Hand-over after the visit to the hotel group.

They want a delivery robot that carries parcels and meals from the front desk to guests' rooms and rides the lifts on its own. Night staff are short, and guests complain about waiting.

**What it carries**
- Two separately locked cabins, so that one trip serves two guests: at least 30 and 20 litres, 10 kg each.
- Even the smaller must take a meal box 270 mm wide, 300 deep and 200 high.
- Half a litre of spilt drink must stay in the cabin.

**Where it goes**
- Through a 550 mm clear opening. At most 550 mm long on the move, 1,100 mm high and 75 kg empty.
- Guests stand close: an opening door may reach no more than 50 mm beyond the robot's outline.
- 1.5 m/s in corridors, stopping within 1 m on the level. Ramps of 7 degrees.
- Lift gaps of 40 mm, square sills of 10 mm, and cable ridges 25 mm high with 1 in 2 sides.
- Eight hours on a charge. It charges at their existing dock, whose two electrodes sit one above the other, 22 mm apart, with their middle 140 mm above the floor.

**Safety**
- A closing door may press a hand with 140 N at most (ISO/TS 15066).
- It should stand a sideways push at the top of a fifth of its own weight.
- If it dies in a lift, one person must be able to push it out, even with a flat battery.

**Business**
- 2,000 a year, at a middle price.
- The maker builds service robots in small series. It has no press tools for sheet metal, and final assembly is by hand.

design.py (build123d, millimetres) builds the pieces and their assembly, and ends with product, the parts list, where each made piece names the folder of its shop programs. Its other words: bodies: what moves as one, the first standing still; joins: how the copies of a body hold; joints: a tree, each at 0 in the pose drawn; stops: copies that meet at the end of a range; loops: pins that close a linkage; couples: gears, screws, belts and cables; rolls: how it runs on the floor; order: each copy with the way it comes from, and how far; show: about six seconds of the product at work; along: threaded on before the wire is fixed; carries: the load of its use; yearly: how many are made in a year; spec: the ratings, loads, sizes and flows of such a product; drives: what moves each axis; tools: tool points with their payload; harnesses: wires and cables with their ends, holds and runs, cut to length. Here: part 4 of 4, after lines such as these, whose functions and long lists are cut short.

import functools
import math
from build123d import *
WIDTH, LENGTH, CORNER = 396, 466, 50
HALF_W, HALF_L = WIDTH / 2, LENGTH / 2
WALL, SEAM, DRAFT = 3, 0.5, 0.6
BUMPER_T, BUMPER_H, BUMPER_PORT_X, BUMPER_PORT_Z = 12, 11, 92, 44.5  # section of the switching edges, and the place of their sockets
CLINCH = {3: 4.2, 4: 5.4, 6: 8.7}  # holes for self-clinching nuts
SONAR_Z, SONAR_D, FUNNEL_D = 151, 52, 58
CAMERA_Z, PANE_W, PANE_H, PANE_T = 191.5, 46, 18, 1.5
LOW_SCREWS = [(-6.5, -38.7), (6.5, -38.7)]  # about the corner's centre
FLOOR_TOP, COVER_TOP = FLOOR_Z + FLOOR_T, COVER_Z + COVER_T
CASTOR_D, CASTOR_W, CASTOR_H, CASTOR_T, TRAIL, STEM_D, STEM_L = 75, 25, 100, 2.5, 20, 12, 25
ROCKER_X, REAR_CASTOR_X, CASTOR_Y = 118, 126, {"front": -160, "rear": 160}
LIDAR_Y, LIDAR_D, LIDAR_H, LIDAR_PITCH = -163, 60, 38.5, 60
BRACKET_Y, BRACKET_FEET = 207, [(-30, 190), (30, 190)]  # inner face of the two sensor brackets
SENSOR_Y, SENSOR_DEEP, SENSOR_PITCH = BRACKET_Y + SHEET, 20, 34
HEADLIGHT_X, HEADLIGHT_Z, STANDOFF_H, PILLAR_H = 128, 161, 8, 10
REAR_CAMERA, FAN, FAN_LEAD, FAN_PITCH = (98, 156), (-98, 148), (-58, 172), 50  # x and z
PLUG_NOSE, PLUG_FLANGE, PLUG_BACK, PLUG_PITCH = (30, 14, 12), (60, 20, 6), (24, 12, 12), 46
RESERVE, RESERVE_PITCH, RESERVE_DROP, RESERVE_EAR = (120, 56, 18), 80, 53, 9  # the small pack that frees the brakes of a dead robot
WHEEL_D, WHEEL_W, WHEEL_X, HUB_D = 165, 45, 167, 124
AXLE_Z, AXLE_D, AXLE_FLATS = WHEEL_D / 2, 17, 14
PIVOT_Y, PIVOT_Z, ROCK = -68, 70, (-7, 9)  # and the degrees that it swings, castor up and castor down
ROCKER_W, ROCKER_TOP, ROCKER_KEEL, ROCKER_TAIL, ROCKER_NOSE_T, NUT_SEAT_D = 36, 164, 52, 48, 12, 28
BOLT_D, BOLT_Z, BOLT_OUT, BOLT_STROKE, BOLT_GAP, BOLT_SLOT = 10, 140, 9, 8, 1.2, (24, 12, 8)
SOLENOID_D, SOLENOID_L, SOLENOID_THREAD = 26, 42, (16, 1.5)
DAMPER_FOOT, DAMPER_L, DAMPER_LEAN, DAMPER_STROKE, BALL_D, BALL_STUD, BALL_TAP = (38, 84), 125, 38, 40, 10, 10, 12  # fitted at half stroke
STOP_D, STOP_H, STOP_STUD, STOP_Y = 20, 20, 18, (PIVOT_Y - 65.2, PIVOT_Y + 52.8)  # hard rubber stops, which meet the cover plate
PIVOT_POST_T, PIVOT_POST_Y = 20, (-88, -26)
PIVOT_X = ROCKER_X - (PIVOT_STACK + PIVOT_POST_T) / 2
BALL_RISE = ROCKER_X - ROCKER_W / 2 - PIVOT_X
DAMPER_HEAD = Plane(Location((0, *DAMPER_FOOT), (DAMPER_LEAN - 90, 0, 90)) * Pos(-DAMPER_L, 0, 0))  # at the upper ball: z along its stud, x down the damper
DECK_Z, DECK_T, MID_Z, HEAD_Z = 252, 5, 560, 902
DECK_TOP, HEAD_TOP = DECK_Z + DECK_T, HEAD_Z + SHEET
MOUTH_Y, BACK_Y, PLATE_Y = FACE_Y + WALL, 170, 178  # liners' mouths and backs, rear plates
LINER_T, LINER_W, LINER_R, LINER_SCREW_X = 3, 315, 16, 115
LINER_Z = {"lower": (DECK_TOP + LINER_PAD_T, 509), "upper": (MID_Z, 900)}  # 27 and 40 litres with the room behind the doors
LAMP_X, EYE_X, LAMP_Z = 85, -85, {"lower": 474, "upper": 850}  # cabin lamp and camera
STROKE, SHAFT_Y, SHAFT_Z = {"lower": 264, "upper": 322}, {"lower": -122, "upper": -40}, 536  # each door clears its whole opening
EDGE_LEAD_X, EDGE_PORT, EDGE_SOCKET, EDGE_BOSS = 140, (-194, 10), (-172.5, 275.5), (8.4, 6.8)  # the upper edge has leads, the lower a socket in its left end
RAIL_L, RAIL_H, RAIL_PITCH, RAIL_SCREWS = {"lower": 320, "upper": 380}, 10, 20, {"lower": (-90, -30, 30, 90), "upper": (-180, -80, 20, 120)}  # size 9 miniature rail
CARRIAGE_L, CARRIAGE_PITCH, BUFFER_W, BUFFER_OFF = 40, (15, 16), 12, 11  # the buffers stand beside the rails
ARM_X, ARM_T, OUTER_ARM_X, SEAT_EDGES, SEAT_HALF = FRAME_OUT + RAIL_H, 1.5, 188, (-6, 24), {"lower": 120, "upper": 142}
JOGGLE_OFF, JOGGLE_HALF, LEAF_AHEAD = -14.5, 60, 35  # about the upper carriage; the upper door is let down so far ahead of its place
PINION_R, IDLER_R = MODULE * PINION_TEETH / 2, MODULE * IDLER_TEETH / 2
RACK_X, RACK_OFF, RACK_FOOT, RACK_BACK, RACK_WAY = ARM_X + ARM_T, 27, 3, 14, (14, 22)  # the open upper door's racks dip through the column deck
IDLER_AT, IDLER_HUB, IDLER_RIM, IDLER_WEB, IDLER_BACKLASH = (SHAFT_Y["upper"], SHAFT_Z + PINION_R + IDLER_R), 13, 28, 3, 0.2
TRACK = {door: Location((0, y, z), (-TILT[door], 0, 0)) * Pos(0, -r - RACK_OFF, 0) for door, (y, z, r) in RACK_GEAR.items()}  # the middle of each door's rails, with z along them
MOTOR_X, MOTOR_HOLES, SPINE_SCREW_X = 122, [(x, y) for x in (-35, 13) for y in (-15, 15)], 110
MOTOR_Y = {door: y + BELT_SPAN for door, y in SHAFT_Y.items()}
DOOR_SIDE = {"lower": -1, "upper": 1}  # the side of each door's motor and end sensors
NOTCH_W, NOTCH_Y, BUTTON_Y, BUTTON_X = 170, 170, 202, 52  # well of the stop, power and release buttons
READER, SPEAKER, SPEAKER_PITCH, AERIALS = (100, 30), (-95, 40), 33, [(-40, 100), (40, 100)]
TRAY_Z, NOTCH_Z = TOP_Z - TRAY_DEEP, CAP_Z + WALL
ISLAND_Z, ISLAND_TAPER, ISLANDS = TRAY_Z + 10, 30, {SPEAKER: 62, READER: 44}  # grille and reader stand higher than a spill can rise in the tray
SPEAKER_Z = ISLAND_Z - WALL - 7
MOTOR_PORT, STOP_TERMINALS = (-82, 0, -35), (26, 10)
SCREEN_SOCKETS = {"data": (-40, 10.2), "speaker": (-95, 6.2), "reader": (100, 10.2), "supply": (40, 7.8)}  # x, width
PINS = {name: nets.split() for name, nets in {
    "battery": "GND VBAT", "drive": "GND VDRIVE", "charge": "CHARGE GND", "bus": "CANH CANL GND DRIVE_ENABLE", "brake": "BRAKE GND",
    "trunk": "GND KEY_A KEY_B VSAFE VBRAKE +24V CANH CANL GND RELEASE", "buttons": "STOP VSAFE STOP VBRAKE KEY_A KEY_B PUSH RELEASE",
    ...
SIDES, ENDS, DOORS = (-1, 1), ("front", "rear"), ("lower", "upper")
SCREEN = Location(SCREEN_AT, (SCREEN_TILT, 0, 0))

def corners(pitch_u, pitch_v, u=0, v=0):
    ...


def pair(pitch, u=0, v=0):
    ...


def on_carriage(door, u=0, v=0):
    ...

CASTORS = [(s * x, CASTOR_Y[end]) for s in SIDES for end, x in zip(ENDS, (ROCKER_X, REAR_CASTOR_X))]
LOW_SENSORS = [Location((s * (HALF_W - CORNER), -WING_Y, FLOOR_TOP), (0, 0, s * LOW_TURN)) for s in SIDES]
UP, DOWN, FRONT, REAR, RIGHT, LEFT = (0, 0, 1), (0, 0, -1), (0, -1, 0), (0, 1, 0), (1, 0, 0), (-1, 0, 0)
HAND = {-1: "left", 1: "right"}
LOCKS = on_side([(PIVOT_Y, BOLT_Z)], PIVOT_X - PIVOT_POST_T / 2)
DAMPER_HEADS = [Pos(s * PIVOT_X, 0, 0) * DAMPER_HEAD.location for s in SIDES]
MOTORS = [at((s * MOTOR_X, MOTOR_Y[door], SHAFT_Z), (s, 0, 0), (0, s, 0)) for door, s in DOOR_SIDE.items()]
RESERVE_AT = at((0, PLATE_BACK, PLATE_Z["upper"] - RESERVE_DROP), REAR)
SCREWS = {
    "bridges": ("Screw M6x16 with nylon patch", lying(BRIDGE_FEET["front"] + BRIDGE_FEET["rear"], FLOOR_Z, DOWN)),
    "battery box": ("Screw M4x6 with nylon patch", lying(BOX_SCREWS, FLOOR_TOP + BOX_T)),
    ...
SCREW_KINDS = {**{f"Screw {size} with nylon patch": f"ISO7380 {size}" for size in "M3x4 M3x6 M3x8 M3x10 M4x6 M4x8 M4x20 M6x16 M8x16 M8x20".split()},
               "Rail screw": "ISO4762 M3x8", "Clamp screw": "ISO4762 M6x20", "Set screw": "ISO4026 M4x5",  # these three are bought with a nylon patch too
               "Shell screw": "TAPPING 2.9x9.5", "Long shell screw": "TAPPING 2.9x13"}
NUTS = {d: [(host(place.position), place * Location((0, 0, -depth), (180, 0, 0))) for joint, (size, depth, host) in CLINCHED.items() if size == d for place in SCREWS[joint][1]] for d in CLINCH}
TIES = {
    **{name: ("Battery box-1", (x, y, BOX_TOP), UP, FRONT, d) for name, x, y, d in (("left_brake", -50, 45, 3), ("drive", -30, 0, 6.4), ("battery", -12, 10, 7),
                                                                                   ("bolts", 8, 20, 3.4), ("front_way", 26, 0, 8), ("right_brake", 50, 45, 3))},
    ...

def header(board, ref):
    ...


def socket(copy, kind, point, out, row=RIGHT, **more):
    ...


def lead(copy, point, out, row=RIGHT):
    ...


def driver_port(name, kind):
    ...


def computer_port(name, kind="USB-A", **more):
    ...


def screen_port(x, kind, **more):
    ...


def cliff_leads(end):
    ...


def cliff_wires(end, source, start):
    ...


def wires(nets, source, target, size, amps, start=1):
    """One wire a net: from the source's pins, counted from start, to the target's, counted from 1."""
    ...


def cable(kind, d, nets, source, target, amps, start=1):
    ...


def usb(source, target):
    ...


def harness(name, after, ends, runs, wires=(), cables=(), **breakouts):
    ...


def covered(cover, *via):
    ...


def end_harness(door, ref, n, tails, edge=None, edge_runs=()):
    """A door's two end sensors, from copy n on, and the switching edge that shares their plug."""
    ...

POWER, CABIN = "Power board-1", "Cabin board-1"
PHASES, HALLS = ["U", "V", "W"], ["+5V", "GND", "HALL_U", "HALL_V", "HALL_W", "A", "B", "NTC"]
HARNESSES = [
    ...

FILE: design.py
    *[harness(f"{HAND[s].capitalize()} motor", POWER,
              {"motor": lead(f"Hub axle-{n}", (s * (ROCKER_X - ROCKER_W / 2), 0, AXLE_Z), (-s, 0, 0), REAR), "brake": header(POWER, ref),
               "phases": driver_port(f"{HAND[s]} phases", "MR60"), "sensors": driver_port(f"{HAND[s]} sensors", "JST PH 8")},
              [covered("braid", "motor", 165, (s * 76, 3, 91), (s * 62, 10, 125), (s * 66, -12, 158), f"{HAND[s]}_motor", 36, "fork"),
               ["fork", 50, (s * 60, -116, 168), "phases"], ["fork", 80, (s * 76, -122, 162), (s * 62, -144, 154), "sensors"],
               covered("twisted", f"{HAND[s]}_motor", 150, (s * 52, -22, 160), (s * 46, 10, 118), f"{HAND[s]}_brake", 150, (s * 76, 90, 128), (s * 88, 128, 152), (s * 80, 144, 150), "brake")],
              wires(PHASES, "motor", "phases", "AWG16 silicone", 6) + wires(HALLS, "motor", "sensors", "AWG28 silicone", 0.1, 4) + wires(PINS["brake"], "motor", "brake", "AWG24 silicone", 0.45, 12),
              fork=((s * 69, -94, 166), FRONT))
      for n, s, ref in ((1, -1, "J9"), (2, 1, "J10"))],
    harness("Bolts", POWER, {"board": header(POWER, "J12"), **{HAND[s]: lead(f"Lock solenoid-{n}", (LOCKS[n - 1] * Pos(SOLENOID_D / 2, 0, 5 - SOLENOID_L)).position, REAR) for n, s in enumerate(SIDES, 1)}},
            [["board", 120, (28, 92, 140), (12, 55, 114), "bolts"], *[covered("twisted", HAND[s], 110, (s * 30, -30, 138), (4 + s * 6, -8, 116), "bolts") for s in SIDES]],
            [wire for k, side in enumerate(HAND.values()) for wire in wires(PINS["bolt"], "board", side, "AWG24", 0.18, 2 * k + 1)]),
    harness("Front", POWER,
            {"board": header(POWER, "J6"), "bus": header(POWER, "J5"), "cliff": header(POWER, "J11"), "driver": driver_port("bus", "JST XH 4"), "sonar": socket("Sonar-1", "JST PH 4", (0, -SENSOR_Y, SONAR_Z), REAR),
             "edge": socket("Bumper-1", "JST PH 2", (-BUMPER_PORT_X, 1.4 - HALF_L, BUMPER_PORT_Z), REAR), **cliff_leads("front"),
             **{f"{HAND[s]}_light": header(f"LED board-{n}", "J1") for n, s in enumerate(SIDES, 1)},
             **{f"{HAND[s]}_low": lead(f"Low sensor-{n}", (LOW_SENSORS[n - 1] * Pos(0, -38, 15)).position, UP) for n, s in enumerate(SIDES, 1)}},
            [["board", 70, (54, 98, 152), "rear_fork"], ["bus", 75, (24, 100, 152), "rear_fork"], ["cliff", 100, (74, 116, 150), "rear_fork"],
             covered("braid", "rear_fork", 85, "front_way", 120, (22, -55, 122), "mid_fork", 65, "driver_top", 30, "front_fork"),
             ["mid_fork", 60, (20, -120, 166), "driver"], ["front_fork", 29, "sonar"], ["left_wing", 120, (-104, -203, 124), (-98, -220, 104), (-92, -222, 70), "edge"],
             *[run for s in SIDES for run in (["front_fork", 100, (s * 30, -200, 138), f"{HAND[s]}_wing", 70, (s * 122, -190, 152), f"{HAND[s]}_light"],
                                              [f"{HAND[s]}_wing", 80, f"{HAND[s]}_tip", 100, (s * 177, -204, 118), (s * 160, -218, 85), f"{HAND[s]}_low"],
                                              [f"{HAND[s]}_tip", 95, (s * 179, -201, 118), f"{HAND[s]}_cliff"])]],
            wires(PINS["sonar"], "board", "sonar", "AWG26", 0.1) + wires(PINS["left low"], "board", "left_low", "AWG26", 0.1, 5) + wires(PINS["right low"], "board", "right_low", "AWG26", 0.1, 8)
            + [wire for side, pin in (("left", 11), ("right", 13)) for wire in wires(["+12V_AUX>+12V", "LIGHTS>GND"], "board", f"{side}_light", "AWG26", 0.1, pin)]
            + wires(PINS["front edge"], "board", "edge", "AWG26", 0.01, 15) + cliff_wires("front", "cliff", 1), [cable("2x2x0.14 twisted pair cable", 3.4, PINS["bus"], "bus", "driver", 0.05)],
            rear_fork=((36, 66, 144), (-0.15, -0.75, -0.65)), mid_fork=((12, -98, 154), (-0.2, -0.9, 0.35)), front_fork=((0, -180, 144), FRONT)),
    harness("Fan", POWER, {"fan": lead("Fan-1", (FAN[0] + 30, SENSOR_Y + 10, FAN_LEAD[1]), RIGHT, UP), "board": header(POWER, "J7")},
            [["fan", 90, (FAN_LEAD[0], BRACKET_Y + 1, FAN_LEAD[1]), (-63, 180, 160), "board"]], wires(PINS["fan"], "board", "fan", "AWG26", 0.13)),
    harness("Rear", POWER, {"board": header(POWER, "J8"), "edge": socket("Bumper-2", "JST PH 2", (BUMPER_PORT_X, HALF_L - 1.4, BUMPER_PORT_Z), FRONT), **cliff_leads("rear")},
            [["board", 75, (70, 190, 136), (86, 189, 114), "tail_fork", 55, "right_tail"], ["tail_fork", 115, (116, 196, 108), (104, 220, 95), (92, 222, 70), "edge"],
             ["board", 85, (44, 190, 136), (24, 197, 114), "tail_mid", 160, (-90, 191, 110), "left_tail"], *[[f"{HAND[s]}_tail", 90, (s * 176, 200, 104), f"{HAND[s]}_cliff"] for s in SIDES]],
            wires(PINS["rear edge"], "board", "edge", "AWG26", 0.01) + cliff_wires("rear", "board", 3)),
    harness("Trunk", "@cover", {"base": header(POWER, "J4"), "column": {**header(CABIN, "J1"), "after": CABIN}},
            [covered("braid", "base", 253, (38, 191, 172), (41, 198, 195), (41, 198, 256), (75, 192, 300), "trunk_low", 71, "trunk_mid", 132, "trunk_high", 210, (54, 208, 650), (52.5, 222, 705), "column")],
            wires(PINS["trunk"], "base", "column", "AWG20", 3)),
    harness("Lidar", "@cover", {"lidar": lead("Lidar-1", (0, LIDAR_Y + LIDAR_PITCH / 2 + 5, COVER_TOP + 4), REAR), "port": computer_port("lidar", after="Computer-1")},
            [["lidar", 70, "neck_front", 94, "neck_mid", 94, "neck_rear", 190, (-40, 178, 208), (-40, 194, 232), (-40, 195, 258), "port"]], cables=[usb("lidar", "port")]),
    harness("Front camera", "@cover", {"camera": lead("Depth camera-1", (0, -SENSOR_Y, CAMERA_Z - 5), REAR), "port": computer_port("front camera", after="Computer-1")},
            [["camera", 81, "cover_front", 131, "cover_mid", 102, "cover_rear", 255, (-42, 172, 168), (-49, 196, 192), (-49, 196, 258), "port"]], cables=[usb("camera", "port")]),
    harness("Rear camera", "@cover", {"camera": lead("Depth camera-2", (REAR_CAMERA[0], SENSOR_Y, REAR_CAMERA[1] - 5), FRONT), "port": computer_port("rear camera", after="Computer-1")},
            [["camera", 225, (80, 182, 154), (54, 186, 172), (50, 192, 195), (50, 192, 258), "port"]], cables=[usb("camera", "port")]),
    harness("Computer", CABIN, {"board": header(CABIN, "J2"), "port": computer_port("supply", "Micro-Fit 2x2")},
            [covered("twisted", "board", 210, (25.5, 220, 705), (28, 204, 640), "computer", 97, "port")], wires(PINS["computer"], "board", "port", "AWG20", 2)),
    harness("Door motors", CABIN,
            {**{door: {**header(CABIN, ref), "keyed": "by length and label"} for door, ref in zip(DOORS, ("J4", "J5"))},
             **{f"{door}_motor": socket(f"Door motor-{n}", "JST PH 6", (MOTORS[n - 1] * Pos(*MOTOR_PORT)).position, (-s, 0, 0), REAR) for n, (door, s) in enumerate(DOOR_SIDE.items(), 1)}},
            [["lower", 70, (-18, 210, 705), "fork"], ["upper", 80, (-44, 210, 705), "fork"], covered("braid", "fork", 210, (-4, 198, 565), (0, 175, SHAFT_Z), (0, 160, SHAFT_Z), "divider"),
             ["divider", 110, (-30, 76, 542), "lower_motor"], ["divider", 180, (15, 20, 545), "upper_motor"]],
            [wire for door in DOORS for wire in wires(PINS[f"{door} motor"], door, f"{door}_motor", "AWG24", 0.5)], fork=((-20, 207, 660), DOWN)),
    harness("Reserve", CABIN, {"board": header(CABIN, "J11"), "pack": lead("Reserve battery-1", (RESERVE_AT * Pos(54, -16, RESERVE[2])).position, REAR)},
            [["pack", 75, (-62, 216, 712), "board"]], wires(PINS["reserve"], "board", "pack", "AWG22", 0.9)),
    end_harness("lower", "J6", 1, (122, 122, 116, 195), {"edge": socket("Lower door edge-1", "JST PH 2", (EDGE_SOCKET[0], MOUTH_Y, EDGE_SOCKET[1]), REAR, after="@lower cabin")},
                [covered("twisted", "edge", 60, "lower_edge", 112, "lower_foot")]),
    end_harness("upper", "J7", 3, (85, 43, 76, 160)),
    *[harness(f"{cabin.capitalize()} lamp", "@lower cabin", {"board": {**header(CABIN, ref), "keyed": "both ends alike, pin to pin"}, "lamp": header(f"LED board-{n}", "J1")}, [covered("twisted", "board", *way, "lamp")],
              wires(["+12V_AUX>+12V", f"{cabin.upper()}_LAMP>GND"], "board", "lamp", "AWG26", 0.1))
      for cabin, ref, n, way in (("lower", "J8", 3, (215, (74, 206, 715), "lamp_way", 80, (86, 197, 490))), ("upper", "J9", 4, (80, (60, 208, 812), (80, 202, 842))))],
    harness("Lower camera", "@lower cabin", {"camera": lead("Cabin camera-1", (EYE_X, PLATE_Y + 7, LAMP_Z["lower"] + 12), UP), "port": computer_port("lower camera")},
            [["camera", 115, (-54, 184, 512), "port"]], cables=[usb("camera", "port")]),
    harness("Video", "@head deck",
            {"camera": lead("Cabin camera-2", (EYE_X, PLATE_Y + 7, LAMP_Z["upper"] - 12), DOWN), "camera_port": computer_port("upper camera"),
             "screen": screen_port(SCREEN_SOCKETS["data"][0], "JST PH 4"), "screen_port": computer_port("screen")},
            [["camera_port", 266, (-44, 197, 530), "video_low"], ["screen_port", 261, (-64, 197, 530), "video_low", 64, "video_high", 68, "camera"],
             ["video_high", 190, (-106, 198, 850), (-110, 186, 900), "head_left", 285, (-130, 70, 912), (-125, 0, 912), (-60, -55, 914), "screen"]],
            cables=[usb("camera", "camera_port"), usb("screen", "screen_port")]),
    harness("Screen supply", "@head deck", {"board": {**header(CABIN, "J3"), "fitted_in_place": True}, "screen": screen_port(SCREEN_SOCKETS["supply"][0], "JST XH 2"),
                                            "edge": lead("Upper door edge-1", (EDGE_LEAD_X, BUMPER_T - HALF_L, HEAD_Z - 4.5), REAR)},
            [covered("twisted", "board", 227, (35, 215, 825), (100, 212, 868), (110, 186, 902), "head_right", 295, (50, 90, 910), (10, 20, 910), (35, -55, 916), "screen"),
             covered("twisted", "edge", 83, (EDGE_LEAD_X, EDGE_PORT[0] - 3, HEAD_Z - 5), (EDGE_LEAD_X, EDGE_PORT[0] + 2, HEAD_TOP + 5), "upper_edge", 151, "head_mid", 145, "head_right")],
            wires(PINS["screen"], "board", "screen", "AWG22", 0.9) + wires(PINS["upper edge"], "board", "edge", "AWG26", 0.01, 3)),
    harness("Buttons", "@head",
            {"board": header(CABIN, "J10"),
             **{f"stop{n}": socket("Emergency stop contacts-1", "ferrule", (0, BUTTON_Y + s * STOP_TERMINALS[1] / 2, NOTCH_Z - 45), DOWN, pitch=STOP_TERMINALS[0]) for n, s in enumerate(SIDES, 1)},
             **{name: socket(copy, "spade 2.8", (s * BUTTON_X, BUTTON_Y, NOTCH_Z - 26), DOWN, pitch=7) for s, name, copy in ((-1, "power", "Push button-1"), (1, "release", "Release button-1"))}},
            [["board", 30, "fork"], ["fork", 50, "stop1"], ["fork", 44, "stop2"], ["fork", 70, (-42, 208, 850), "power"], ["fork", 100, (30, 218, 848), "release"]],
            [wire for k, end in enumerate(("stop1", "stop2", "power", "release")) for wire in wires(PINS["buttons"][2 * k:2 * k + 2], "board", end, "AWG22", 1, 2 * k + 1)], fork=((-16, 218, 822), (0.4, -0.2, 1))),
    harness("Speaker", "Speaker-1", {"speaker": lead("Speaker-1", (SPEAKER[0], SPEAKER[1] - 12, SPEAKER_Z - 11), FRONT), "screen": screen_port(SCREEN_SOCKETS["speaker"][0], "JST PH 2")},
            [covered("twisted", "speaker", 125, (-95, -55, 924), "screen")], wires(["SPEAKER+", "SPEAKER-"], "screen", "speaker", "AWG26", 0.9)),
    harness("Reader", "Speaker-1", {"reader": lead("Fingerprint reader-1", (READER[0], READER[1] - 12.5, ISLAND_Z - 15.5), FRONT), "screen": screen_port(SCREEN_SOCKETS["reader"][0], "JST PH 4")},
            [["reader", 115, (100, -55, 924), "screen"]], wires(["+3V3", "GND", "TX", "RX"], "screen", "reader", "AWG28", 0.05)),
    *[harness(f"{HAND[s].capitalize()} aerial", "Speaker-1", {"aerial": lead(f"Aerial-{n}", (x, y - 8, TRAY_Z - WALL - 0.8), FRONT), "screen": screen_port(s * 16, "U.FL", exit=tuple(Plane(SCREEN).y_dir))},
              [["aerial", 178, (s * 25, -15, 924), (s * 16, -45, 940), "screen"]], cables=[{"kind": "coax", "d": 1.13, "from": "aerial", "to": "screen"}])
      for n, (s, (x, y)) in enumerate(zip(SIDES, AERIALS), 1)],
]

# ---- The product
WHITE, BLACK, ZINC = "#e9e8e4 plastic", "black paint", "zinc steel"
S235, DC01, TURNING_STEEL = "mild steel S235", "steel DC01", "free-cutting steel 11SMnPb30"
MADE = [
    ("ABS", WHITE, ["Cap", "Upper door", "Lower door", "Door frame", "Side panel", "Rear panel", "Sill", "Slit roof", "Collar"]),
    ("ABS", "#d6d7d7 plastic", ["Front skirt", "Rear skirt"]),
    ("ABS", "#b9bcc0 plastic", ["Lower liner", "Upper liner", "Lower dam"]),
    ("ABS", "#55565a plastic", ["Slit deck"]),
    ("ABS", "black plastic", ["Battery runner"]),
    ("PC-ABS V0", "black plastic", ["Contact block"]),
    ("PC", "#ffffff plastic", ["Left light lens", "Right light lens"]),
    ("acrylic", "#85878c plastic", ["Camera window"]),
    ("PC", "black plastic", ["Slot mask"]),
    ("acrylic", "clear", ["Lamp window"]),
    ("acetal (POM)", "black plastic", ["Rack", "Upper rack"]),
    ("PA6", "black plastic", ["Idler"]),
    (S235, BLACK, ["Bottom plate", "Cover plate", "Driver bridge", "Castor bridge", "Column deck"]),
    (S235, "#d6d7d7 paint", ["Battery hatch"]),
    (S235, ZINC, ["Axle clamp"]),
    (DC01, BLACK, ["Left side frame", "Right side frame", "Lower left arm", "Lower right arm", "Upper left arm", "Upper right arm", "Slot guard", "Front bracket", "Rear bracket"]),
    (DC01, ZINC, ["Mid deck", "Motor bracket", "Rear plate", "Battery box"]),
    ("aluminium 5052-H32", "aluminium", ["Head deck"]),
    ("aluminium A356", "aluminium", ["Rocker"]),
    ("aluminium 6061-T6", "aluminium", ["Pivot post"]),
    (TURNING_STEEL, ZINC, ["Chassis post", "Side post", "Neck post"]),
    (TURNING_STEEL, "blackened steel", ["Pivot pin", "Cross shaft", "Pinion", "Idler pin"]),
    ("brass C260", "nickel", ["Charging contact"]),
    ("rubber NR", "black rubber", ["Liner pad"]),
    ("foam", "black foam", ["Battery pad", "Screen tape"]),
    ("FR4", "green plastic", ["Power board", "Cabin board"]),
    ("FR4", "white plastic", ["LED board"]),
]
HUB_MOTOR = "brushless hub motor 6.5 inch, 24 V 200 W, 5 N m rated, 15 N m peak, with Hall sensors, magnetic encoder and spring-applied brake 6 N m"
CASTOR = "swivel castor with stem M12 x 25, wheel 75 x 25 polyurethane, trail 20, 60 kg"
ROCKER_STOP = "conical rubber stop 20 x 20, 80 Shore A, on a stud M6 x 18"
LOCK = "locking solenoid 24 V 4 W, continuous duty, nose M16 x 1.5, sprung bolt 10, stroke 8, 1200 N across"
DAMPER = "oil damper 6/15, stroke 40, length 145, ball sockets 10, 180 N at 0.1 m/s pushed in, light drawn out"
DOOR_MOTOR = "worm gear motor 24 V 100 rpm, 0.65 N m, 58 x 40, shaft 8 mm, with Hall encoder and suppression capacitors"
RAIL = {door: f"profile rail and carriage miniature 9, long, {length} long, 2.55 kN" for door, length in RAIL_L.items()}
STOP = "emergency stop button 22 mm, 30 mm low head, twist release, 2 positive-opening NC contacts 24 V 3 A"
TOUCH_PANEL = "10.1 inch touch panel computer 12 V 10 W, with Wi-Fi and 4G"
SONAR = "electrostatic ultrasonic range sensor 12 V 0.6 W"
READER_UNIT = "capacitive fingerprint reader M25, 3.3 V"
BUTTON, RELEASE_BUTTON = "latching push switch 16 mm, 36 V 2 A", "momentary push switch 16 mm, 36 V 2 A"


def bought(name, material, finish, grams, threads=()):
    return {"bought": name, "material": material, "finish": finish, "grams": grams, **({"threads": list(threads)} if threads else {})}


def threads(points, d, pitch, z0, z1, male=False):
    return [{"male": male, "d": d, "pitch": pitch, "from": [x, y, z0], "to": [x, y, z1]} for x, y in points]


def named(piece, *numbers):
    return [f"{piece}-{n}" for n in numbers]


def first(piece, count):
    return named(piece, *range(1, count + 1))


def screws(joint):
    """The copies that make a joint of SCREWS."""
    kind, before = SCREWS[joint][0], list(SCREWS)[:list(SCREWS).index(joint)]
    start = sum(len(SCREWS[other][1]) for other in before if SCREWS[other][0] == kind)
    return first(kind, start + len(SCREWS[joint][1]))[start:]


def put(names, way=None, travel=40):
    return {"put": [names] if isinstance(names, str) else names, **({"from": way, "travel": travel} if way else {})}


def from_sides(names, travel=30):
    """The first half of the copies from the left, the second from the right."""
    return [put(names[:len(names) // 2], LEFT, travel), put(names[len(names) // 2:], RIGHT, travel)]


def drive(*joints):
    """Steps that turn in the screws of these joints, one for each way they point."""
    ways = {}
    for joint in joints:
        length = float(SCREW_KINDS[SCREWS[joint][0]].split("x")[1])
        for name, place in zip(screws(joint), SCREWS[joint][1]):
            ways.setdefault((tuple(round(v) for v in Plane(place).z_dir), length + 6), []).append(name)
    return [put(names, way, travel) for (way, travel), names in ways.items()]


def stick(*hosts):
    """Steps that stick the tie mounts onto these pieces."""
    ways = {}
    for k, (host, _, normal, *_) in enumerate(TIES.values(), 1):
        if host.startswith(hosts):
            ways.setdefault(normal, []).append(f"Tie mount-{k}")
    return [put(names, way, 10) for way, names in ways.items()]


def group(name, *steps):
    return {"group": name, "steps": list(steps)}


def with_nuts(sheet):
    """The group in which that sheet's nuts are pressed in."""
    ways = {}
    for name, host, place in NUT_COPIES:
        if host == sheet:
            ways.setdefault(tuple(round(v) for v in Plane(place).z_dir), []).append(name)
    return group(nutted(sheet)[1:], put(sheet), *[put(names, way, 8) for way, names in ways.items()])


def nutted(sheet):
    return f"@{sheet.lower().replace('-', ' ')} with nuts"


NUT_COPIES = [(f"Clinch nut M{d}-{k}", host, place) for d in CLINCH for k, (host, place) in enumerate(NUTS[d], 1)]
AXIS = [(0, 0)]
GUIDES = {"lower": ("Door rail", "Door carriage", "Rack"), "upper": ("Upper door rail", "Upper door carriage", "Upper rack")}
PIECES = {
    **{name: {"folder": name.lower().replace(" ", "_"), "material": material, "finish": finish} for material, finish, names in MADE for name in names},
    **{name: {"bought": standard} for name, standard in SCREW_KINDS.items()},
    "Hub axle": bought(HUB_MOTOR, "steel", "steel", 110),
    "Hub stator": bought(HUB_MOTOR, "electrical steel", "copper", 900),
    "Hub brake": bought(HUB_MOTOR, "steel", "steel", 480),
    "Hub brake disc": bought(HUB_MOTOR, "friction lining", "dark grey plastic", 20),
    "Hub rotor": bought(HUB_MOTOR, "aluminium", "aluminium", 850),
    "Hub cover": bought(HUB_MOTOR, "aluminium", "aluminium", 130),
    "Hub bearing": bought(HUB_MOTOR, "bearing steel", "steel", 40),
    "Tyre": bought(HUB_MOTOR, "rubber", "black rubber", 480),
    "Castor head": bought(CASTOR, ZINC, ZINC, 85, threads(AXIS, STEM_D, 1.75, 0, STEM_L, True)),
    "Castor nut": bought("serrated flange nut M12, class 8, zinc plated, DIN 6923", "steel", ZINC, 22.3, threads(AXIS, STEM_D, 1.75, 0, 12)),
    "Castor fork": bought(CASTOR, ZINC, ZINC, 180),
    "Castor wheel": bought(CASTOR, "polyurethane", "grey plastic", 87),
    "Pivot bush": bought("flanged composite bush 20 x 23 x 11.5, flange 30", "mild steel strip with sintered bronze and PTFE lining", "steel", 12),
    "Pivot shim": bought("shim ring 20 x 28 x 1, steel, DIN 988", "steel", "steel", 2.4),
    "Circlip": {**bought("shaft circlip DIN 471 20 x 1.2, groove 19 x 1.3", "spring steel", "blackened steel", 1.3), "flexible": True},
    "Dowel": {"bought": "ISO2338 5x16"},
    "Rocker stop": bought(ROCKER_STOP, "rubber", "black rubber", 5.9),
    "Rocker stop stud": bought(ROCKER_STOP, ZINC, ZINC, 6.4, threads(AXIS, 6, 1, 0, -STOP_STUD, True)),
    "Lock solenoid": bought(LOCK, "steel", ZINC, 135, threads(AXIS, *SOLENOID_THREAD, 0, PIVOT_POST_T, True)),
    "Lock bolt": bought(LOCK, "steel", "steel", 36),
    "Damper tube": bought(DAMPER, S235, BLACK, 50),
    "Damper rod": bought(DAMPER, "steel C35", "chrome", 27),
    "Ball stud": bought("ball stud DIN 71803 C10, M6, with washer and nylon patch", "steel", ZINC, 10, threads(AXIS, 6, 1, -BALL_RISE, -BALL_RISE - BALL_STUD, True)),
    "Socket clip": bought("safety clip DIN 71805 S10", "spring steel", ZINC, 0.3),
    "Pinion washer": bought("large or penny washer ISO7093 M3, 9 x 0.8, zinc steel", "mild steel", ZINC, 0.35),
    "Idler washer": bought("large or penny washer ISO7093 M4, 12 x 1, zinc steel", "mild steel", ZINC, 0.77),
    "Lower door edge": bought("watertight self-adhesive rubber switching edge 12 x 11 with cover lip, 400 long, with socket and 8k2 end resistor", "rubber", "#e9e8e4 rubber", 48),
    "Upper door edge": bought("watertight self-adhesive rubber switching edge 12 x 11 with cover lip, 450 long, with leads and 8k2 end resistor", "rubber", "#e9e8e4 rubber", 54),
    "Door rail": bought(RAIL["lower"], "bearing steel", "ground steel", 114),
    "Upper door rail": bought(RAIL["upper"], "bearing steel", "ground steel", 135),
    **{carriage: bought(RAIL[door], "bearing steel", "ground steel", 26, threads(corners(*CARRIAGE_PITCH), 3, 0.5, RAIL_H, RAIL_H - 3)) for door, (_, carriage, _) in GUIDES.items()},
    "Door buffer": bought("screw-on rubber buffer 12 x 12 x 7, with steel bush", "rubber", "black rubber", 1),
    "Shaft bush": bought("flanged plain bush 8 x 10 x 5.5, flange 15, plastic", "PA6", "dark grey plastic", 0.4),
    "Door motor": bought(DOOR_MOTOR, "zinc alloy", "nickel", 400, threads(MOTOR_HOLES, 4, 0.7, 0, -7)),
    "Door motor shaft": bought(DOOR_MOTOR, "steel", "steel", 18),
    "Pulley": bought("timing pulley HTD 3M, 24 teeth, 9 mm belt, bore 8", "aluminium 6061", "aluminium", 14, [{"male": False, "d": 4, "pitch": 0.7, "from": [4, 0, 3.75], "to": [8, 0, 3.75]}]),
    "Belt": {**bought("timing belt HTD 3M, 3 mm pitch, 9 wide, endless, 300 long, 100 teeth", "rubber", "black rubber", 7), "flexible": True},
    "End sensor": bought("flat inductive proximity switch 12 V, NPN, 4 mm", "PBT", "dark grey plastic", 6),
    "Battery": bought("slide-in lithium-ion battery pack 25.9 V 20 Ah, with protection board (BMS) and thermistor", "lithium cells", "#1f6fd0 plastic", 2800),
    "Battery plug": bought("floating blind-mate connector, 2 poles, 30 A, with leads", "PBT", "black plastic", 24, threads(pair(PLUG_PITCH), 3, 0.5, 0, PLUG_FLANGE[2])),
    "Reserve battery": bought("LiFePO4 back-up battery pack 25.6 V 0.6 Ah, with charger for 12 V, protection board (BMS) and thermistor", "lithium cells", "black plastic", 190),
    "Wheel driver": bought("two-channel hub motor servo driver 24 V, 15 A a channel, CAN", "aluminium", "black paint", 420),
    "Computer": bought("fanless navigation computer 12 V 15 W, with inertial sensor and CAN", "aluminium", "dark grey paint", 700),
    "Lidar": bought("2D lidar scanner 25 m, USB, 5 V 2 W", "PC", "black plastic", 170),
    "Sonar": bought(SONAR, "ABS", "#94505c plastic", 35, threads(pair(SENSOR_PITCH), 3, 0.5, 0, 6)),
    "Sonar grille": bought(SONAR, "steel", "#66202f paint", 4),
    "Depth camera": bought("depth camera module, field 100 x 75 degrees, USB, 5 V 2 W", "aluminium", "black paint", 30, threads(pair(SENSOR_PITCH), 3, 0.5, 0, 6)),  # it sees the floor from 250 ahead
    "Cliff sensor": bought("infrared time-of-flight cliff sensor 12 V 0.3 W, NPN, set to 90 mm", "PC", "black plastic", 6),
    "Low sensor": bought("infrared obstacle sensor 12 V 0.3 W, NPN", "PC", "black plastic", 8, threads(LOW_SCREWS, 3, 0.5, 0, 6)),
    "Cabin camera": bought("wide-angle camera module, USB, 5 V 1 W", "ABS", "black plastic", 15),
    "Fan": bought("axial fan 60 x 60 x 15, 12 V 1.5 W, 28 m3/h", "PBT", "black plastic", 40),
    "Touch panel": bought(TOUCH_PANEL, "glass", "#111214 plastic", 620),
    "Display": bought(TOUCH_PANEL, "TFT module", "#b7d7f4 plastic", 70),
    "Speaker": bought("voice loudspeaker 40 mm square with leads, 4 ohm 3 W", "steel", "black paint", 35),
    "Speaker membrane": bought("self-adhesive acoustic membrane 39 mm, polyester, watertight", "PET", "black plastic", 0.2),
    "Aerial": bought("self-adhesive Wi-Fi and 4G aerial with coax lead", "polyimide", "black plastic", 2),
    "Fingerprint reader": bought(READER_UNIT, "zinc alloy", "dark grey paint", 22, threads(AXIS, 25, 1, -12, 0, True)),
    "Reader nut": bought(READER_UNIT, "brass", "nickel", 5, threads(AXIS, 25, 1, -3, 0)),
    "Emergency stop button": bought(STOP, "PA6", "yellow plastic", 14, threads(AXIS, 22, 1.5, -13, 0, True)),
    "Emergency stop head": bought(STOP, "PA6", "red plastic", 9),
    "Emergency stop contacts": bought(STOP, "PA6", "grey plastic", 28),
    "Emergency stop nut": bought(STOP, "PA6", "grey plastic", 2, threads(AXIS, 22, 1.5, -3, 0)),
    "Push button": bought(BUTTON, "stainless steel", "stainless steel", 16, threads(AXIS, 16, 1, -14, 0, True)),
    "Button nut": bought(BUTTON, "brass", "nickel", 3, threads(AXIS, 16, 1, -3, 0)),
    "Release button": bought(RELEASE_BUTTON, "stainless steel", "stainless steel", 16, threads(AXIS, 16, 1, -14, 0, True)),
    "Release nut": bought(RELEASE_BUTTON, "brass", "nickel", 3, threads(AXIS, 16, 1, -3, 0)),
    "Bumper": bought("self-adhesive rubber switching edge 12 x 11, 830 long, with 8k2 end resistor", "rubber", "#c4c5c6 rubber", 100),
    "Head grommet": bought("open cable grommet 10 x 5, groove 2", "rubber", "black rubber", 1),
    "Base grommet": bought("open cable grommet 28 x 23, groove 5", "rubber", "black rubber", 4),
    "Deck grommet": bought("open cable grommet 28 x 23, groove 5", "rubber", "black rubber", 4),
    "Divider grommet": bought("open cable grommet 20 x 15, groove 2", "rubber", "black rubber", 2),
    "Hole plug": bought("barbed hole plug 10 mm, flat head 13", "PA6", WHITE, 0.4),
    "Board pillar": bought("hexagon standoff M3 x 10, male and female", "brass", "brass", 2, threads(AXIS, 3, 0.5, 0, -6, True) + threads(AXIS, 3, 0.5, PILLAR_H, PILLAR_H - 7)),
    **{f"Pillar M4x{h}": bought(f"hexagon standoff M4 x {h}, male and female", "brass", "brass", grams, threads(AXIS, 4, 0.7, 0, -6, True) + threads(AXIS, 4, 0.7, h, h - 7)) for h, grams in ((20, 7), (30, 10.7))},
    "Insert": {"bought": "INSERT M4x8"},
    "Standoff": {"bought": "STANDOFF M3x8"},
    **{f"Clinch nut M{d}": {"bought": f"CLINCH M{d}"} for d in CLINCH},
    "Tie mount": bought("self-adhesive cable tie mount 13 x 13", "PA6", "white plastic", 0.4),
}

BODIES, JOINTS, LOOPS, STOPS, COUPLES, DRIVES = {"frame": ["Bottom plate-1"]}, [], [], [], [], []
for n, s in enumerate(SIDES, 1):
    side, both = HAND[s], (2 * n - 1, 2 * n)
    BODIES[f"{side} rocker"] = [f"Rocker-{n}", f"Axle clamp-{n}", f"Hub axle-{n}", f"Hub stator-{n}", f"Hub brake-{n}", f"Castor head-{both[0]}", f"Castor nut-{both[0]}", f"Ball stud-{n + 2}",
                                *named("Pivot bush", *both), *named("Rocker stop", *both), *named("Rocker stop stud", *both), *screws(f"{side} clamp")]
    BODIES[f"{side} wheel"] = [f"Hub rotor-{n}", f"Hub cover-{n}", f"Hub brake disc-{n}", f"Tyre-{n}", *named("Hub bearing", *both)]  # the bearings' inner rings stay with the axle
    BODIES[f"{side} bolt"], BODIES[f"{side} damper tube"], BODIES[f"{side} damper rod"] = [f"Lock bolt-{n}"], [f"Damper tube-{n}", f"Socket clip-{n}"], [f"Damper rod-{n}", f"Socket clip-{n + 2}"]
    head, foot = tuple(DAMPER_HEADS[n - 1].position), [s * PIVOT_X, *DAMPER_FOOT]
    JOINTS += [{"name": f"{side} bolt", "type": "slide", "on": "frame", "moves": f"{side} bolt", "at": [s * PIVOT_X, PIVOT_Y, BOLT_Z], "axis": [-s, 0, 0], "range": [0, BOLT_STROKE]},
               {"name": f"{side} suspension", "type": "hinge", "on": "frame", "moves": f"{side} rocker", "at": [s * ROCKER_X, PIVOT_Y, PIVOT_Z], "axis": RIGHT, "range": ROCK, "after": {f"{side} bolt": BOLT_STROKE}},
               {"name": f"{side} wheel", "type": "hinge", "on": f"{side} rocker", "moves": f"{side} wheel", "at": [s * WHEEL_X, 0, AXLE_Z], "axis": RIGHT},
               {"name": f"{side} damper head", "type": "hinge", "on": "frame", "moves": f"{side} damper tube", "at": head, "axis": RIGHT},
               {"name": f"{side} damper", "type": "slide", "on": f"{side} damper tube", "moves": f"{side} damper rod", "at": foot, "axis": tuple(DAMPER_HEAD.x_dir)}]
    LOOPS += [{"between": [f"{side} damper rod", f"{side} rocker"], "type": "ball", "at": foot, "axis": RIGHT}]
    STOPS += [{"joint": f"{side} suspension", "at": end, "between": [f"Rocker stop-{k}", "Cover plate-1"]} for end, k in zip(ROCK, both)]
    STOPS += [{"joint": f"{side} bolt", "at": end, "between": [f"Lock bolt-{n}", f"Lock solenoid-{n}"]} for end in (0, BOLT_STROKE)]
    DRIVES += [{"joint": f"{side} bolt", "by": [f"Lock solenoid-{n}", f"Lock bolt-{n}"], "rated": 2, "peak": 2, "speed": 200}]
    DRIVES += [{"joint": f"{side} wheel", "by": [f"Hub stator-{n}", f"Hub rotor-{n}"], "rated": 5, "peak": 15, "speed": 1040, "brake": True}]

for n, (x, y) in enumerate(CASTORS, 1):
    BODIES[f"castor fork {n}"], BODIES[f"castor wheel {n}"] = [f"Castor fork-{n}"], [f"Castor wheel-{n}"]
    JOINTS += [{"name": f"castor swivel {n}", "type": "hinge", "on": "frame" if y > 0 else f"{HAND[SIDES[x > 0]]} rocker", "moves": f"castor fork {n}", "at": [x, y, CASTOR_H - 10], "axis": UP},
               {"name": f"castor wheel {n}", "type": "hinge", "on": f"castor fork {n}", "moves": f"castor wheel {n}", "at": [x, y + TRAIL, CASTOR_D / 2], "axis": RIGHT}]
for n, s in enumerate(SIDES, 1):
    BODIES[f"{HAND[s]} idler"] = [f"Idler-{n}"]
    JOINTS += [{"name": f"{HAND[s]} idler", "type": "hinge", "on": "frame", "moves": f"{HAND[s]} idler", "at": [s * RACK_X, *IDLER_AT], "axis": RIGHT}]
MESHES = {"lower": [("lower shaft", "lower door", math.degrees(1 / PINION_R), "Pinion-1", "Rack-1")],
          "upper": [("left idler", "upper door", math.degrees(1 / IDLER_R), "Idler-1", "Upper rack-1"), ("upper shaft", "left idler", -IDLER_R / PINION_R, "Pinion-2", "Idler-1"),
                    ("right idler", "upper shaft", -PINION_R / IDLER_R, "Idler-2", "Pinion-4")]}
for n, (door, s) in enumerate(DOOR_SIDE.items(), 1):
    name, (_, carriage, rack) = door.capitalize(), GUIDES[door]
    BODIES[f"{door} door"] = [f"{name} door-1", f"{name} left arm-1", f"{name} right arm-1", *first(carriage, 2), *first(rack, 2),
                              *screws(f"{door} door"), *screws(f"{door} carriages"), *screws(f"{door} racks"), *[nut for nut, host, _ in NUT_COPIES if host.startswith(name)]]
    BODIES[f"{door} shaft"] = [f"Cross shaft-{n}", f"Pulley-{2 * n - 1}", f"Set screw-{2 * n - 1}", *named("Pinion", n, n + 2), *named("Pinion washer", n, n + 2), *screws(f"{door} pinions")]
    BODIES[f"{door} motor"] = [f"Door motor shaft-{n}", f"Pulley-{2 * n}", f"Set screw-{2 * n}"]
    JOINTS += [{"name": f"{door} door", "type": "slide", "on": "frame", "moves": f"{door} door", "at": [ARM_X, *on_carriage(door)], "axis": tuple(Plane(TRACK[door]).z_dir * -s), "range": [0, STROKE[door]]},
               {"name": f"{door} shaft", "type": "hinge", "on": "frame", "moves": f"{door} shaft", "at": [0, SHAFT_Y[door], SHAFT_Z], "axis": [s, 0, 0]},
               {"name": f"{door} motor", "type": "hinge", "on": "frame", "moves": f"{door} motor", "at": [s * MOTOR_X, MOTOR_Y[door], SHAFT_Z], "axis": [s, 0, 0]}]
    STOPS += [{"joint": f"{door} door", "at": end, "between": [f"{carriage}-1", f"Door buffer-{k}"]} for end, k in zip((0, STROKE[door])[::-s], (2 * n - 1, 2 * n))]
    COUPLES += [*[{"follows": follows, "drive": driver, "ratio": ratio, "between": gears} for follows, driver, ratio, *gears in MESHES[door]],
                {"follows": f"{door} motor", "drive": f"{door} shaft", "between": [f"Pulley-{2 * n}", f"Pulley-{2 * n - 1}"], "belt": f"Belt-{n}"}]
    DRIVES += [{"joint": f"{door} door", "by": [f"Door motor-{n}", f"Door motor shaft-{n}"], "rated": 45, "peak": 60, "speed": 110}]  # the peak is what the bridges' limit of 0.7 A allows

JOINS = [
    *[[f"{piece}-{k}", f"{host}-{(k + 1) // 2}", "press"] for piece, host in (("Pivot bush", "Rocker"), ("Dowel", "Pivot post")) for k in range(1, 5)],
    *[[f"Pivot pin-{n}", f"Pivot post-{n}", "press"] for n in (1, 2)],
    *[[clip, cup, "clamp"] for clip, cup in zip(first("Socket clip", 4), first("Damper tube", 2) + first("Damper rod", 2))],
    *[[f"Shaft bush-{k}", "Left side frame-1" if k < 3 else "Right side frame-1", "press"] for k in range(1, 5)],
    *[[name, host, "press"] for name, host, _ in NUT_COPIES],  # nuts and standoffs are clinched: the sheet flows into a groove in the shank
    *[[f"Standoff-{k}", "Front bracket-1" if k < 5 else "Rear plate-2", "press"] for k in range(1, 11)],
    *[[f"Hole plug-{k}", panel, "press"] for k, panel in enumerate(["Door frame-1"] * 2 + ["Side panel-1"] * 5 + ["Side panel-2"] * 5 + ["Rear panel-1"] * 4, 1)],
    *[[contact, "Contact block-1", "glue"] for contact in first("Charging contact", 2)],
    *[[pad, "Column deck-1", "glue"] for pad in first("Liner pad", 2)],
    *[[f"Slot mask-{n}", f"Side panel-{n}", "glue"] for n in (1, 2)],
    *[[aerial, "Cap-1", "glue"] for aerial in first("Aerial", 2)],
    ["Left light lens-1", "Front skirt-1", "glue"], ["Right light lens-1", "Front skirt-1", "glue"],
    ["Bumper-1", "Front skirt-1", "glue"], ["Bumper-2", "Rear skirt-1", "glue"],
    ["Camera window-1", "Collar-1", "glue"], ["Camera window-2", "Rear skirt-1", "glue"],
    ["Lamp window-1", "Lower liner-1", "glue"], ["Lamp window-2", "Upper liner-1", "glue"],
    ["Screen tape-1", "Cap-1", "glue"], ["Touch panel-1", "Screen tape-1", "glue"], *[[pad, "Battery hatch-1", "glue"] for pad in first("Battery pad", 2)],
    ["Lower door edge-1", "Lower liner-1", "glue"], ["Upper door edge-1", "Head deck-1", "glue"], ["Speaker membrane-1", "Cap-1", "glue"],
    ["Upper liner-1", "Door frame-1", "glue"],  # solvent cement all round the mouth makes it watertight
    ["Lower dam-1", "Lower liner-1", "glue"],  # with the same cement along floor and walls
    *[[runner, "Bottom plate-1", "glue"] for runner in first("Battery runner", 2)],
    *[[insert, "Cap-1", "press"] for insert in first("Insert", 4)],
    ["Display-1", "Touch panel-1", "glue"],  # it comes bonded behind the panel's glass
    *[[f"Tie mount-{k}", host, "glue"] for k, (host, *_) in enumerate(TIES.values(), 1)],
]

CASTOR_UNITS = {k: put([f"Castor head-{k}", f"Castor fork-{k}", f"Castor wheel-{k}"], DOWN, 80) for k in range(1, 5)}
BRIDGES = [group("front bridge", put(nutted("Driver bridge-1")), put(named("Chassis post", 1, 2), UP), *drive("front posts")),
           group("rear bridge", put(nutted("Castor bridge-1")), put(named("Chassis post", 3, 4), UP), *drive("rear posts"), CASTOR_UNITS[2], CASTOR_UNITS[4], put(named("Castor nut", 2, 4), UP),
                 put(first("Pillar M4x20", 2), REAR))]
ROCKERS = [group(f"{HAND[s]} rocker", put(f"Rocker-{n}"), *from_sides(named("Pivot bush", 2 * n - 1, 2 * n)),
                 *[put([f"Rocker stop-{k}", f"Rocker stop stud-{k}"], UP) for k in (2 * n - 1, 2 * n)], put(f"Ball stud-{n + 2}", (-s, 0, 0)),
                 CASTOR_UNITS[2 * n - 1], put(f"Castor nut-{2 * n - 1}", UP, 80)) for n, s in enumerate(SIDES, 1)]
WHEEL_UNITS = [group(f"{HAND[s]} wheel unit", put(f"Pivot post-{n}"), put(named("Dowel", 2 * n - 1, 2 * n), DOWN), put(f"Pivot pin-{n}", (-s, 0, 0), 70),
                     *[put(name, (s, 0, 0), 50) for name in (f"Pivot shim-{2 * n - 1}", f"@{HAND[s]} rocker", f"Pivot shim-{2 * n}", f"Circlip-{n}")],
                     put([f"Lock solenoid-{n}", f"Lock bolt-{n}"], (-s, 0, 0)), put(f"Ball stud-{n}", tuple(DAMPER_HEAD.z_dir)),
                     {**put([f"Damper tube-{n}", f"Damper rod-{n}"], tuple(DAMPER_HEAD.z_dir)), "turn": {"at": tuple(DAMPER_HEADS[n - 1].position), "axis": tuple(DAMPER_HEAD.z_dir), "angle": s * 8}},  # onto the upper ball, then swung onto the lower
                     put(f"Socket clip-{n}", tuple(-DAMPER_HEAD.x_dir), 20), put(f"Socket clip-{n + 2}", tuple(DAMPER_HEAD.x_dir), 20),
                     put([f"Hub axle-{n}", f"Hub stator-{n}", f"Hub brake-{n}", *BODIES[f"{HAND[s]} wheel"]], DOWN, 150), put(f"Axle clamp-{n}", DOWN), *drive(f"{HAND[s]} clamp")) for n, s in enumerate(SIDES, 1)]
CABINS = [group(f"{cabin} cabin", put(f"{cabin.capitalize()} liner-1"), put([f"Lamp window-{n}", f"Cabin camera-{n}"], REAR), put(f"LED board-{n + 2}", REAR), *drive(f"{cabin} cabin"), put(dam, FRONT, 60))
          for n, (cabin, dam) in enumerate(zip(DOORS, (["Lower dam-1", "Lower door edge-1"], "Door frame-1")), 1)]
SIDE_FRAMES = [group(f"{HAND[s]} side", put(nutted(f"{HAND[s].capitalize()} side frame-1")), put(f"Idler pin-{n}", (s, 0, 0)), put(f"Idler washer-{n}", (-s, 0, 0)), put(screws("idler pins")[n - 1], (-s, 0, 0)))
               for n, s in enumerate(SIDES, 1)]
LEAVES = [group(f"{door} leaf", put(BODIES[f"{door} door"][0]), *[put(nutted(arm), REAR) for arm in BODIES[f"{door} door"][1:3]], *drive(f"{door} door")) for door in DOORS]
UPPER_LEAF = [name for name in BODIES["upper door"] if name not in first("Upper rack", 2) + screws("upper racks")]  # slid open by hand for the cap's front screws
ORDER = [
    *[with_nuts(sheet) for sheet in sorted({host for _, host, _ in NUT_COPIES})],
    group("battery box", put("Battery box-1"), put("Battery plug-1", REAR, 140), *drive("battery plug")),
    put("Bottom plate-1"), put(first("Side post", 2) + first("Low sensor", 2) + first("Cliff sensor", 4) + first("Battery runner", 2), UP, 30), put("@battery box", UP),
    *drive("side posts", "low sensors", "cliff sensors", "battery box"),
    *BRIDGES, put("@front bridge", UP, 200), put("@rear bridge", UP, 200), *drive("bridges"),
    *ROCKERS, *WHEEL_UNITS, put("@left wheel unit", UP, 200), put("@right wheel unit", UP, 200), *drive("pivot feet"),
    group("front sensors", put("Front bracket-1"), put(first("Standoff", 4), REAR), put(first("LED board", 2) + ["Depth camera-1"], FRONT), put(["Sonar-1", "Sonar grille-1"], FRONT), *drive("front sensors")),
    group("rear sensors", put(nutted("Rear bracket-1")), put(["Contact block-1", "Depth camera-2", "Fan-1"], REAR), put(first("Charging contact", 2), REAR), *drive("contact block", "rear camera", "fan")),
    put("@front sensors", UP), put("@rear sensors", UP), *drive("brackets"),
    put(["Wheel driver-1", *first("Board pillar", 6)], UP), put("Power board-1", UP), *drive("driver", "power board"),
    *stick("Battery box", "Pivot post", "Wheel driver", "Front bracket", "Rear bracket", "Castor bridge"),
    group("cover", put("Cover plate-1"), put(first("Neck post", 4) + first("Base grommet", 2) + ["Lidar-1"], UP), *drive("neck feet", "lidar"), *stick("Cover plate")),
    put("@cover", UP), *drive("cover", "pivot heads"),
    group("front skirt", put("Front skirt-1"), put(["Left light lens-1", "Right light lens-1"], UP), put("Bumper-1", FRONT, 250)),
    group("rear skirt", put("Rear skirt-1"), put(["Camera window-2", "Bumper-2"], REAR, 250)),
    put("@front skirt", FRONT, 250), put("@rear skirt", REAR, 250), *drive("skirts"),
    put("Collar-1", UP, 180), put("Camera window-1", FRONT), put("Slit deck-1", UP, 60), *drive("collar"),
    group("deck", put("Column deck-1"), put(first("Deck grommet", 2) + first("Liner pad", 2), UP),
          put("Sill-1", UP), *drive("sill"), put("Slit roof-1", DOWN), *drive("slit roof")),
    put("@deck", UP), *drive("deck"),
    *SIDE_FRAMES,
    group("column", put(nutted("Mid deck-1")), *[put(nutted(f"Motor bracket-{n}"), DOWN, 50) for n in (1, 2)], *drive("motor brackets"), put("Divider grommet-1", REAR), *stick("Mid deck"),
          *[put([f"Door motor-{n}", f"Door motor shaft-{n}"], (-s, 0, 0)) for n, s in enumerate(SIDES, 1)],
          put(first("Cross shaft", 2), RIGHT, 380), *from_sides(named("Pulley", 1, 3), 70),
          *[{"put": [f"Pulley-{k}"], "path": [[s * 12.5, 0, 0], [0, 0, -50]]} for k, s in zip((2, 4), SIDES)], put(first("Set screw", 4), DOWN, 12),
          {"put": first("Belt", 2), "in_place": "threaded"},  # endless: each goes on with its motor pulley
          *drive("lower motor", "upper motor"),  # through the holes in the deck's sides, with the motor drawn back to tighten the belt
          *from_sides(["@left side", "@right side"]), *drive("mid deck"),
          *from_sides(first("Shaft bush", 4)),
          *[put([f"{rail}-{n}", f"{carriage}-{n}"], (s, 0, 0)) for n, s in enumerate(SIDES, 1) for rail, carriage, _ in GUIDES.values()], *drive("rails"),
          *from_sides(first("Door buffer", 8)), *from_sides(first("End sensor", 4)), *drive("buffers and sensors")),
    put("@column", UP), {"put": screws("frame feet"), "path": [[0, 0, 220], [0, -360, 0]]},  # the driver stands upright in the lower cabin's room
    group("board plate", put(nutted("Rear plate-2")), put(first("Standoff", 10)[4:], FRONT)),
    put(nutted("Rear plate-1"), REAR), put("@board plate", REAR), *drive("rear plates"), *stick("Rear plate", "Left side frame", "Right side frame"),
    put("Reserve battery-1", REAR), *drive("reserve"), put(["Computer-1", "Cabin board-1"], REAR), *drive("computer", "cabin board"),
    *CABINS, {"put": ["@upper cabin"], "path": [[0, 0, 10], [0, -420, 0]]}, *drive("door frame"), put(first("Hole plug", 2), FRONT),
    {"put": ["@lower cabin"], "path": [[0, 0, 0.5], [0, -420, 0]]}, *drive("liners"),
    *LEAVES, {"put": ["@lower leaf"], "path": [[0, 0, 55], [0, -90, 0]]}, *drive("lower carriages"),
    *[{"put": [guard], "path": [[s * 18, 0, 0], [0, 0, 5], [s * 30, 0, 0]]} for s, guard in zip(SIDES, first("Slot guard", 2))], *drive("slot guards"),
    {"put": ["@upper leaf"], "path": [[0, -LEAF_AHEAD, 0], [0, 0, 400]]}, *drive("upper carriages"),
    group("head deck", put("Head deck-1"), put("Upper door edge-1", DOWN), put("Head grommet-1", UP), *stick("Head deck")), put("@head deck", UP), *drive("head deck"),
    group("head", put("Cap-1"), put(first("Insert", 4), DOWN), put(named("Pillar M4x20", 3, 4) + first("Pillar M4x30", 2), DOWN),
          put("Screen tape-1", UP), put(["Touch panel-1", "Display-1"], tuple(Plane(SCREEN).z_dir)), put("Speaker membrane-1", DOWN),
          put(["Fingerprint reader-1", "Push button-1", "Release button-1"], UP), put(["Emergency stop button-1", "Emergency stop head-1"], UP),
          put(["Reader nut-1", "Emergency stop nut-1", "Button nut-1", "Release nut-1", "Speaker-1", *first("Aerial", 2)], DOWN), put("Emergency stop contacts-1", DOWN), *drive("speaker")),
    put("@head", UP, 60), {"put": screws("cap")[2:], "path": [[0, 0, -220], [0, 60, 0]]},
    {"put": screws("cap")[:2], "path": [[0, 0, -220], [0, -60, 0]], "aside": {name: tuple(Plane(TRACK["upper"]).z_dir * -STROKE["upper"]) for name in UPPER_LEAF}},
    *from_sides(first("Idler", 2)), *from_sides(named("Idler washer", 3, 4)), *drive("idlers"),
    *[{"put": [rack], "path": [[0, 0, 15], [s * 40, 0, 0]]} for s, rack in zip(SIDES, first("Rack", 2))], *from_sides(first("Upper rack", 2)),
    *from_sides(first("Pinion", 4)), *from_sides(first("Pinion washer", 4)), *drive("lower pinions", "upper pinions"),
    *drive("lower racks", "upper racks"),  # each screw is tightened as it passes the pinion or idler, with the rack pressed onto a 0.1 shim in the mesh
    *[group(f"{HAND[s]} panel", put(f"Side panel-{n}"), put(f"Slot mask-{n}", (-s, 0, 0))) for n, s in enumerate(SIDES, 1)],
    *from_sides(["@left panel", "@right panel"], 50), *drive("side panels"), *from_sides(first("Hole plug", 12)[2:]),
    put("Rear panel-1", REAR, 60), *drive("rear panel"), put(first("Hole plug", 16)[12:], REAR),
    put("Battery-1", REAR, 320), group("hatch", put("Battery hatch-1"), put(first("Battery pad", 2), FRONT)), put("@hatch", REAR), *drive("hatch"),
]


def trip(place):
    """The robot draws its rocker bolts for a lift's sill, rolls over it, and lets them out again."""
    drawn, out = ({"move": {f"{side} bolt": stroke for side in HAND.values()}, "seconds": 0.1} for stroke in (BOLT_STROKE, 0))
    return [drawn, {"move": {"roll": place}, "seconds": 1.5}, out]


product = {
    "name": "Hotel delivery robot",
    "yearly": 2000,
    "pieces": PIECES, "bodies": BODIES, "joins": JOINS, "joints": JOINTS, "loops": LOOPS, "stops": STOPS, "couples": COUPLES, "drives": DRIVES, "order": ORDER,
    "harnesses": HARNESSES,
    "rolls": {"along": FRONT, "wheels": [["left wheel", "Tyre-1"], ["right wheel", "Tyre-2"], *[[f"castor wheel {n}", f"Castor wheel-{n}"] for n in range(1, 5)]]},
    "tools": [{"on": f"{cabin.capitalize()} liner-1", "at": [0, 0, LINER_Z[cabin][0] + LINER_T], "payload_kg": 10} for cabin in DOORS],
    "carries": [{"on": [f"{cabin.capitalize()} liner-1"], "newtons": 100} for cabin in DOORS],
    "show": [{"light": True, "seconds": 0.3}, *trip(500),
             {"move": {"upper door": STROKE["upper"]}, "seconds": 3}, {"move": {"upper door": 0}, "seconds": 3},
             {"move": {"lower door": STROKE["lower"]}, "seconds": 2.4}, {"move": {"lower door": 0}, "seconds": 2.4}, *trip(0)],
    "spec": {"size": [WIDTH + 2 * BUMPER_T, LENGTH + 2 * BUMPER_T, 975], "grams": 63000, "volts": 25.9, "watts": 60, "run_hours": 8},
}
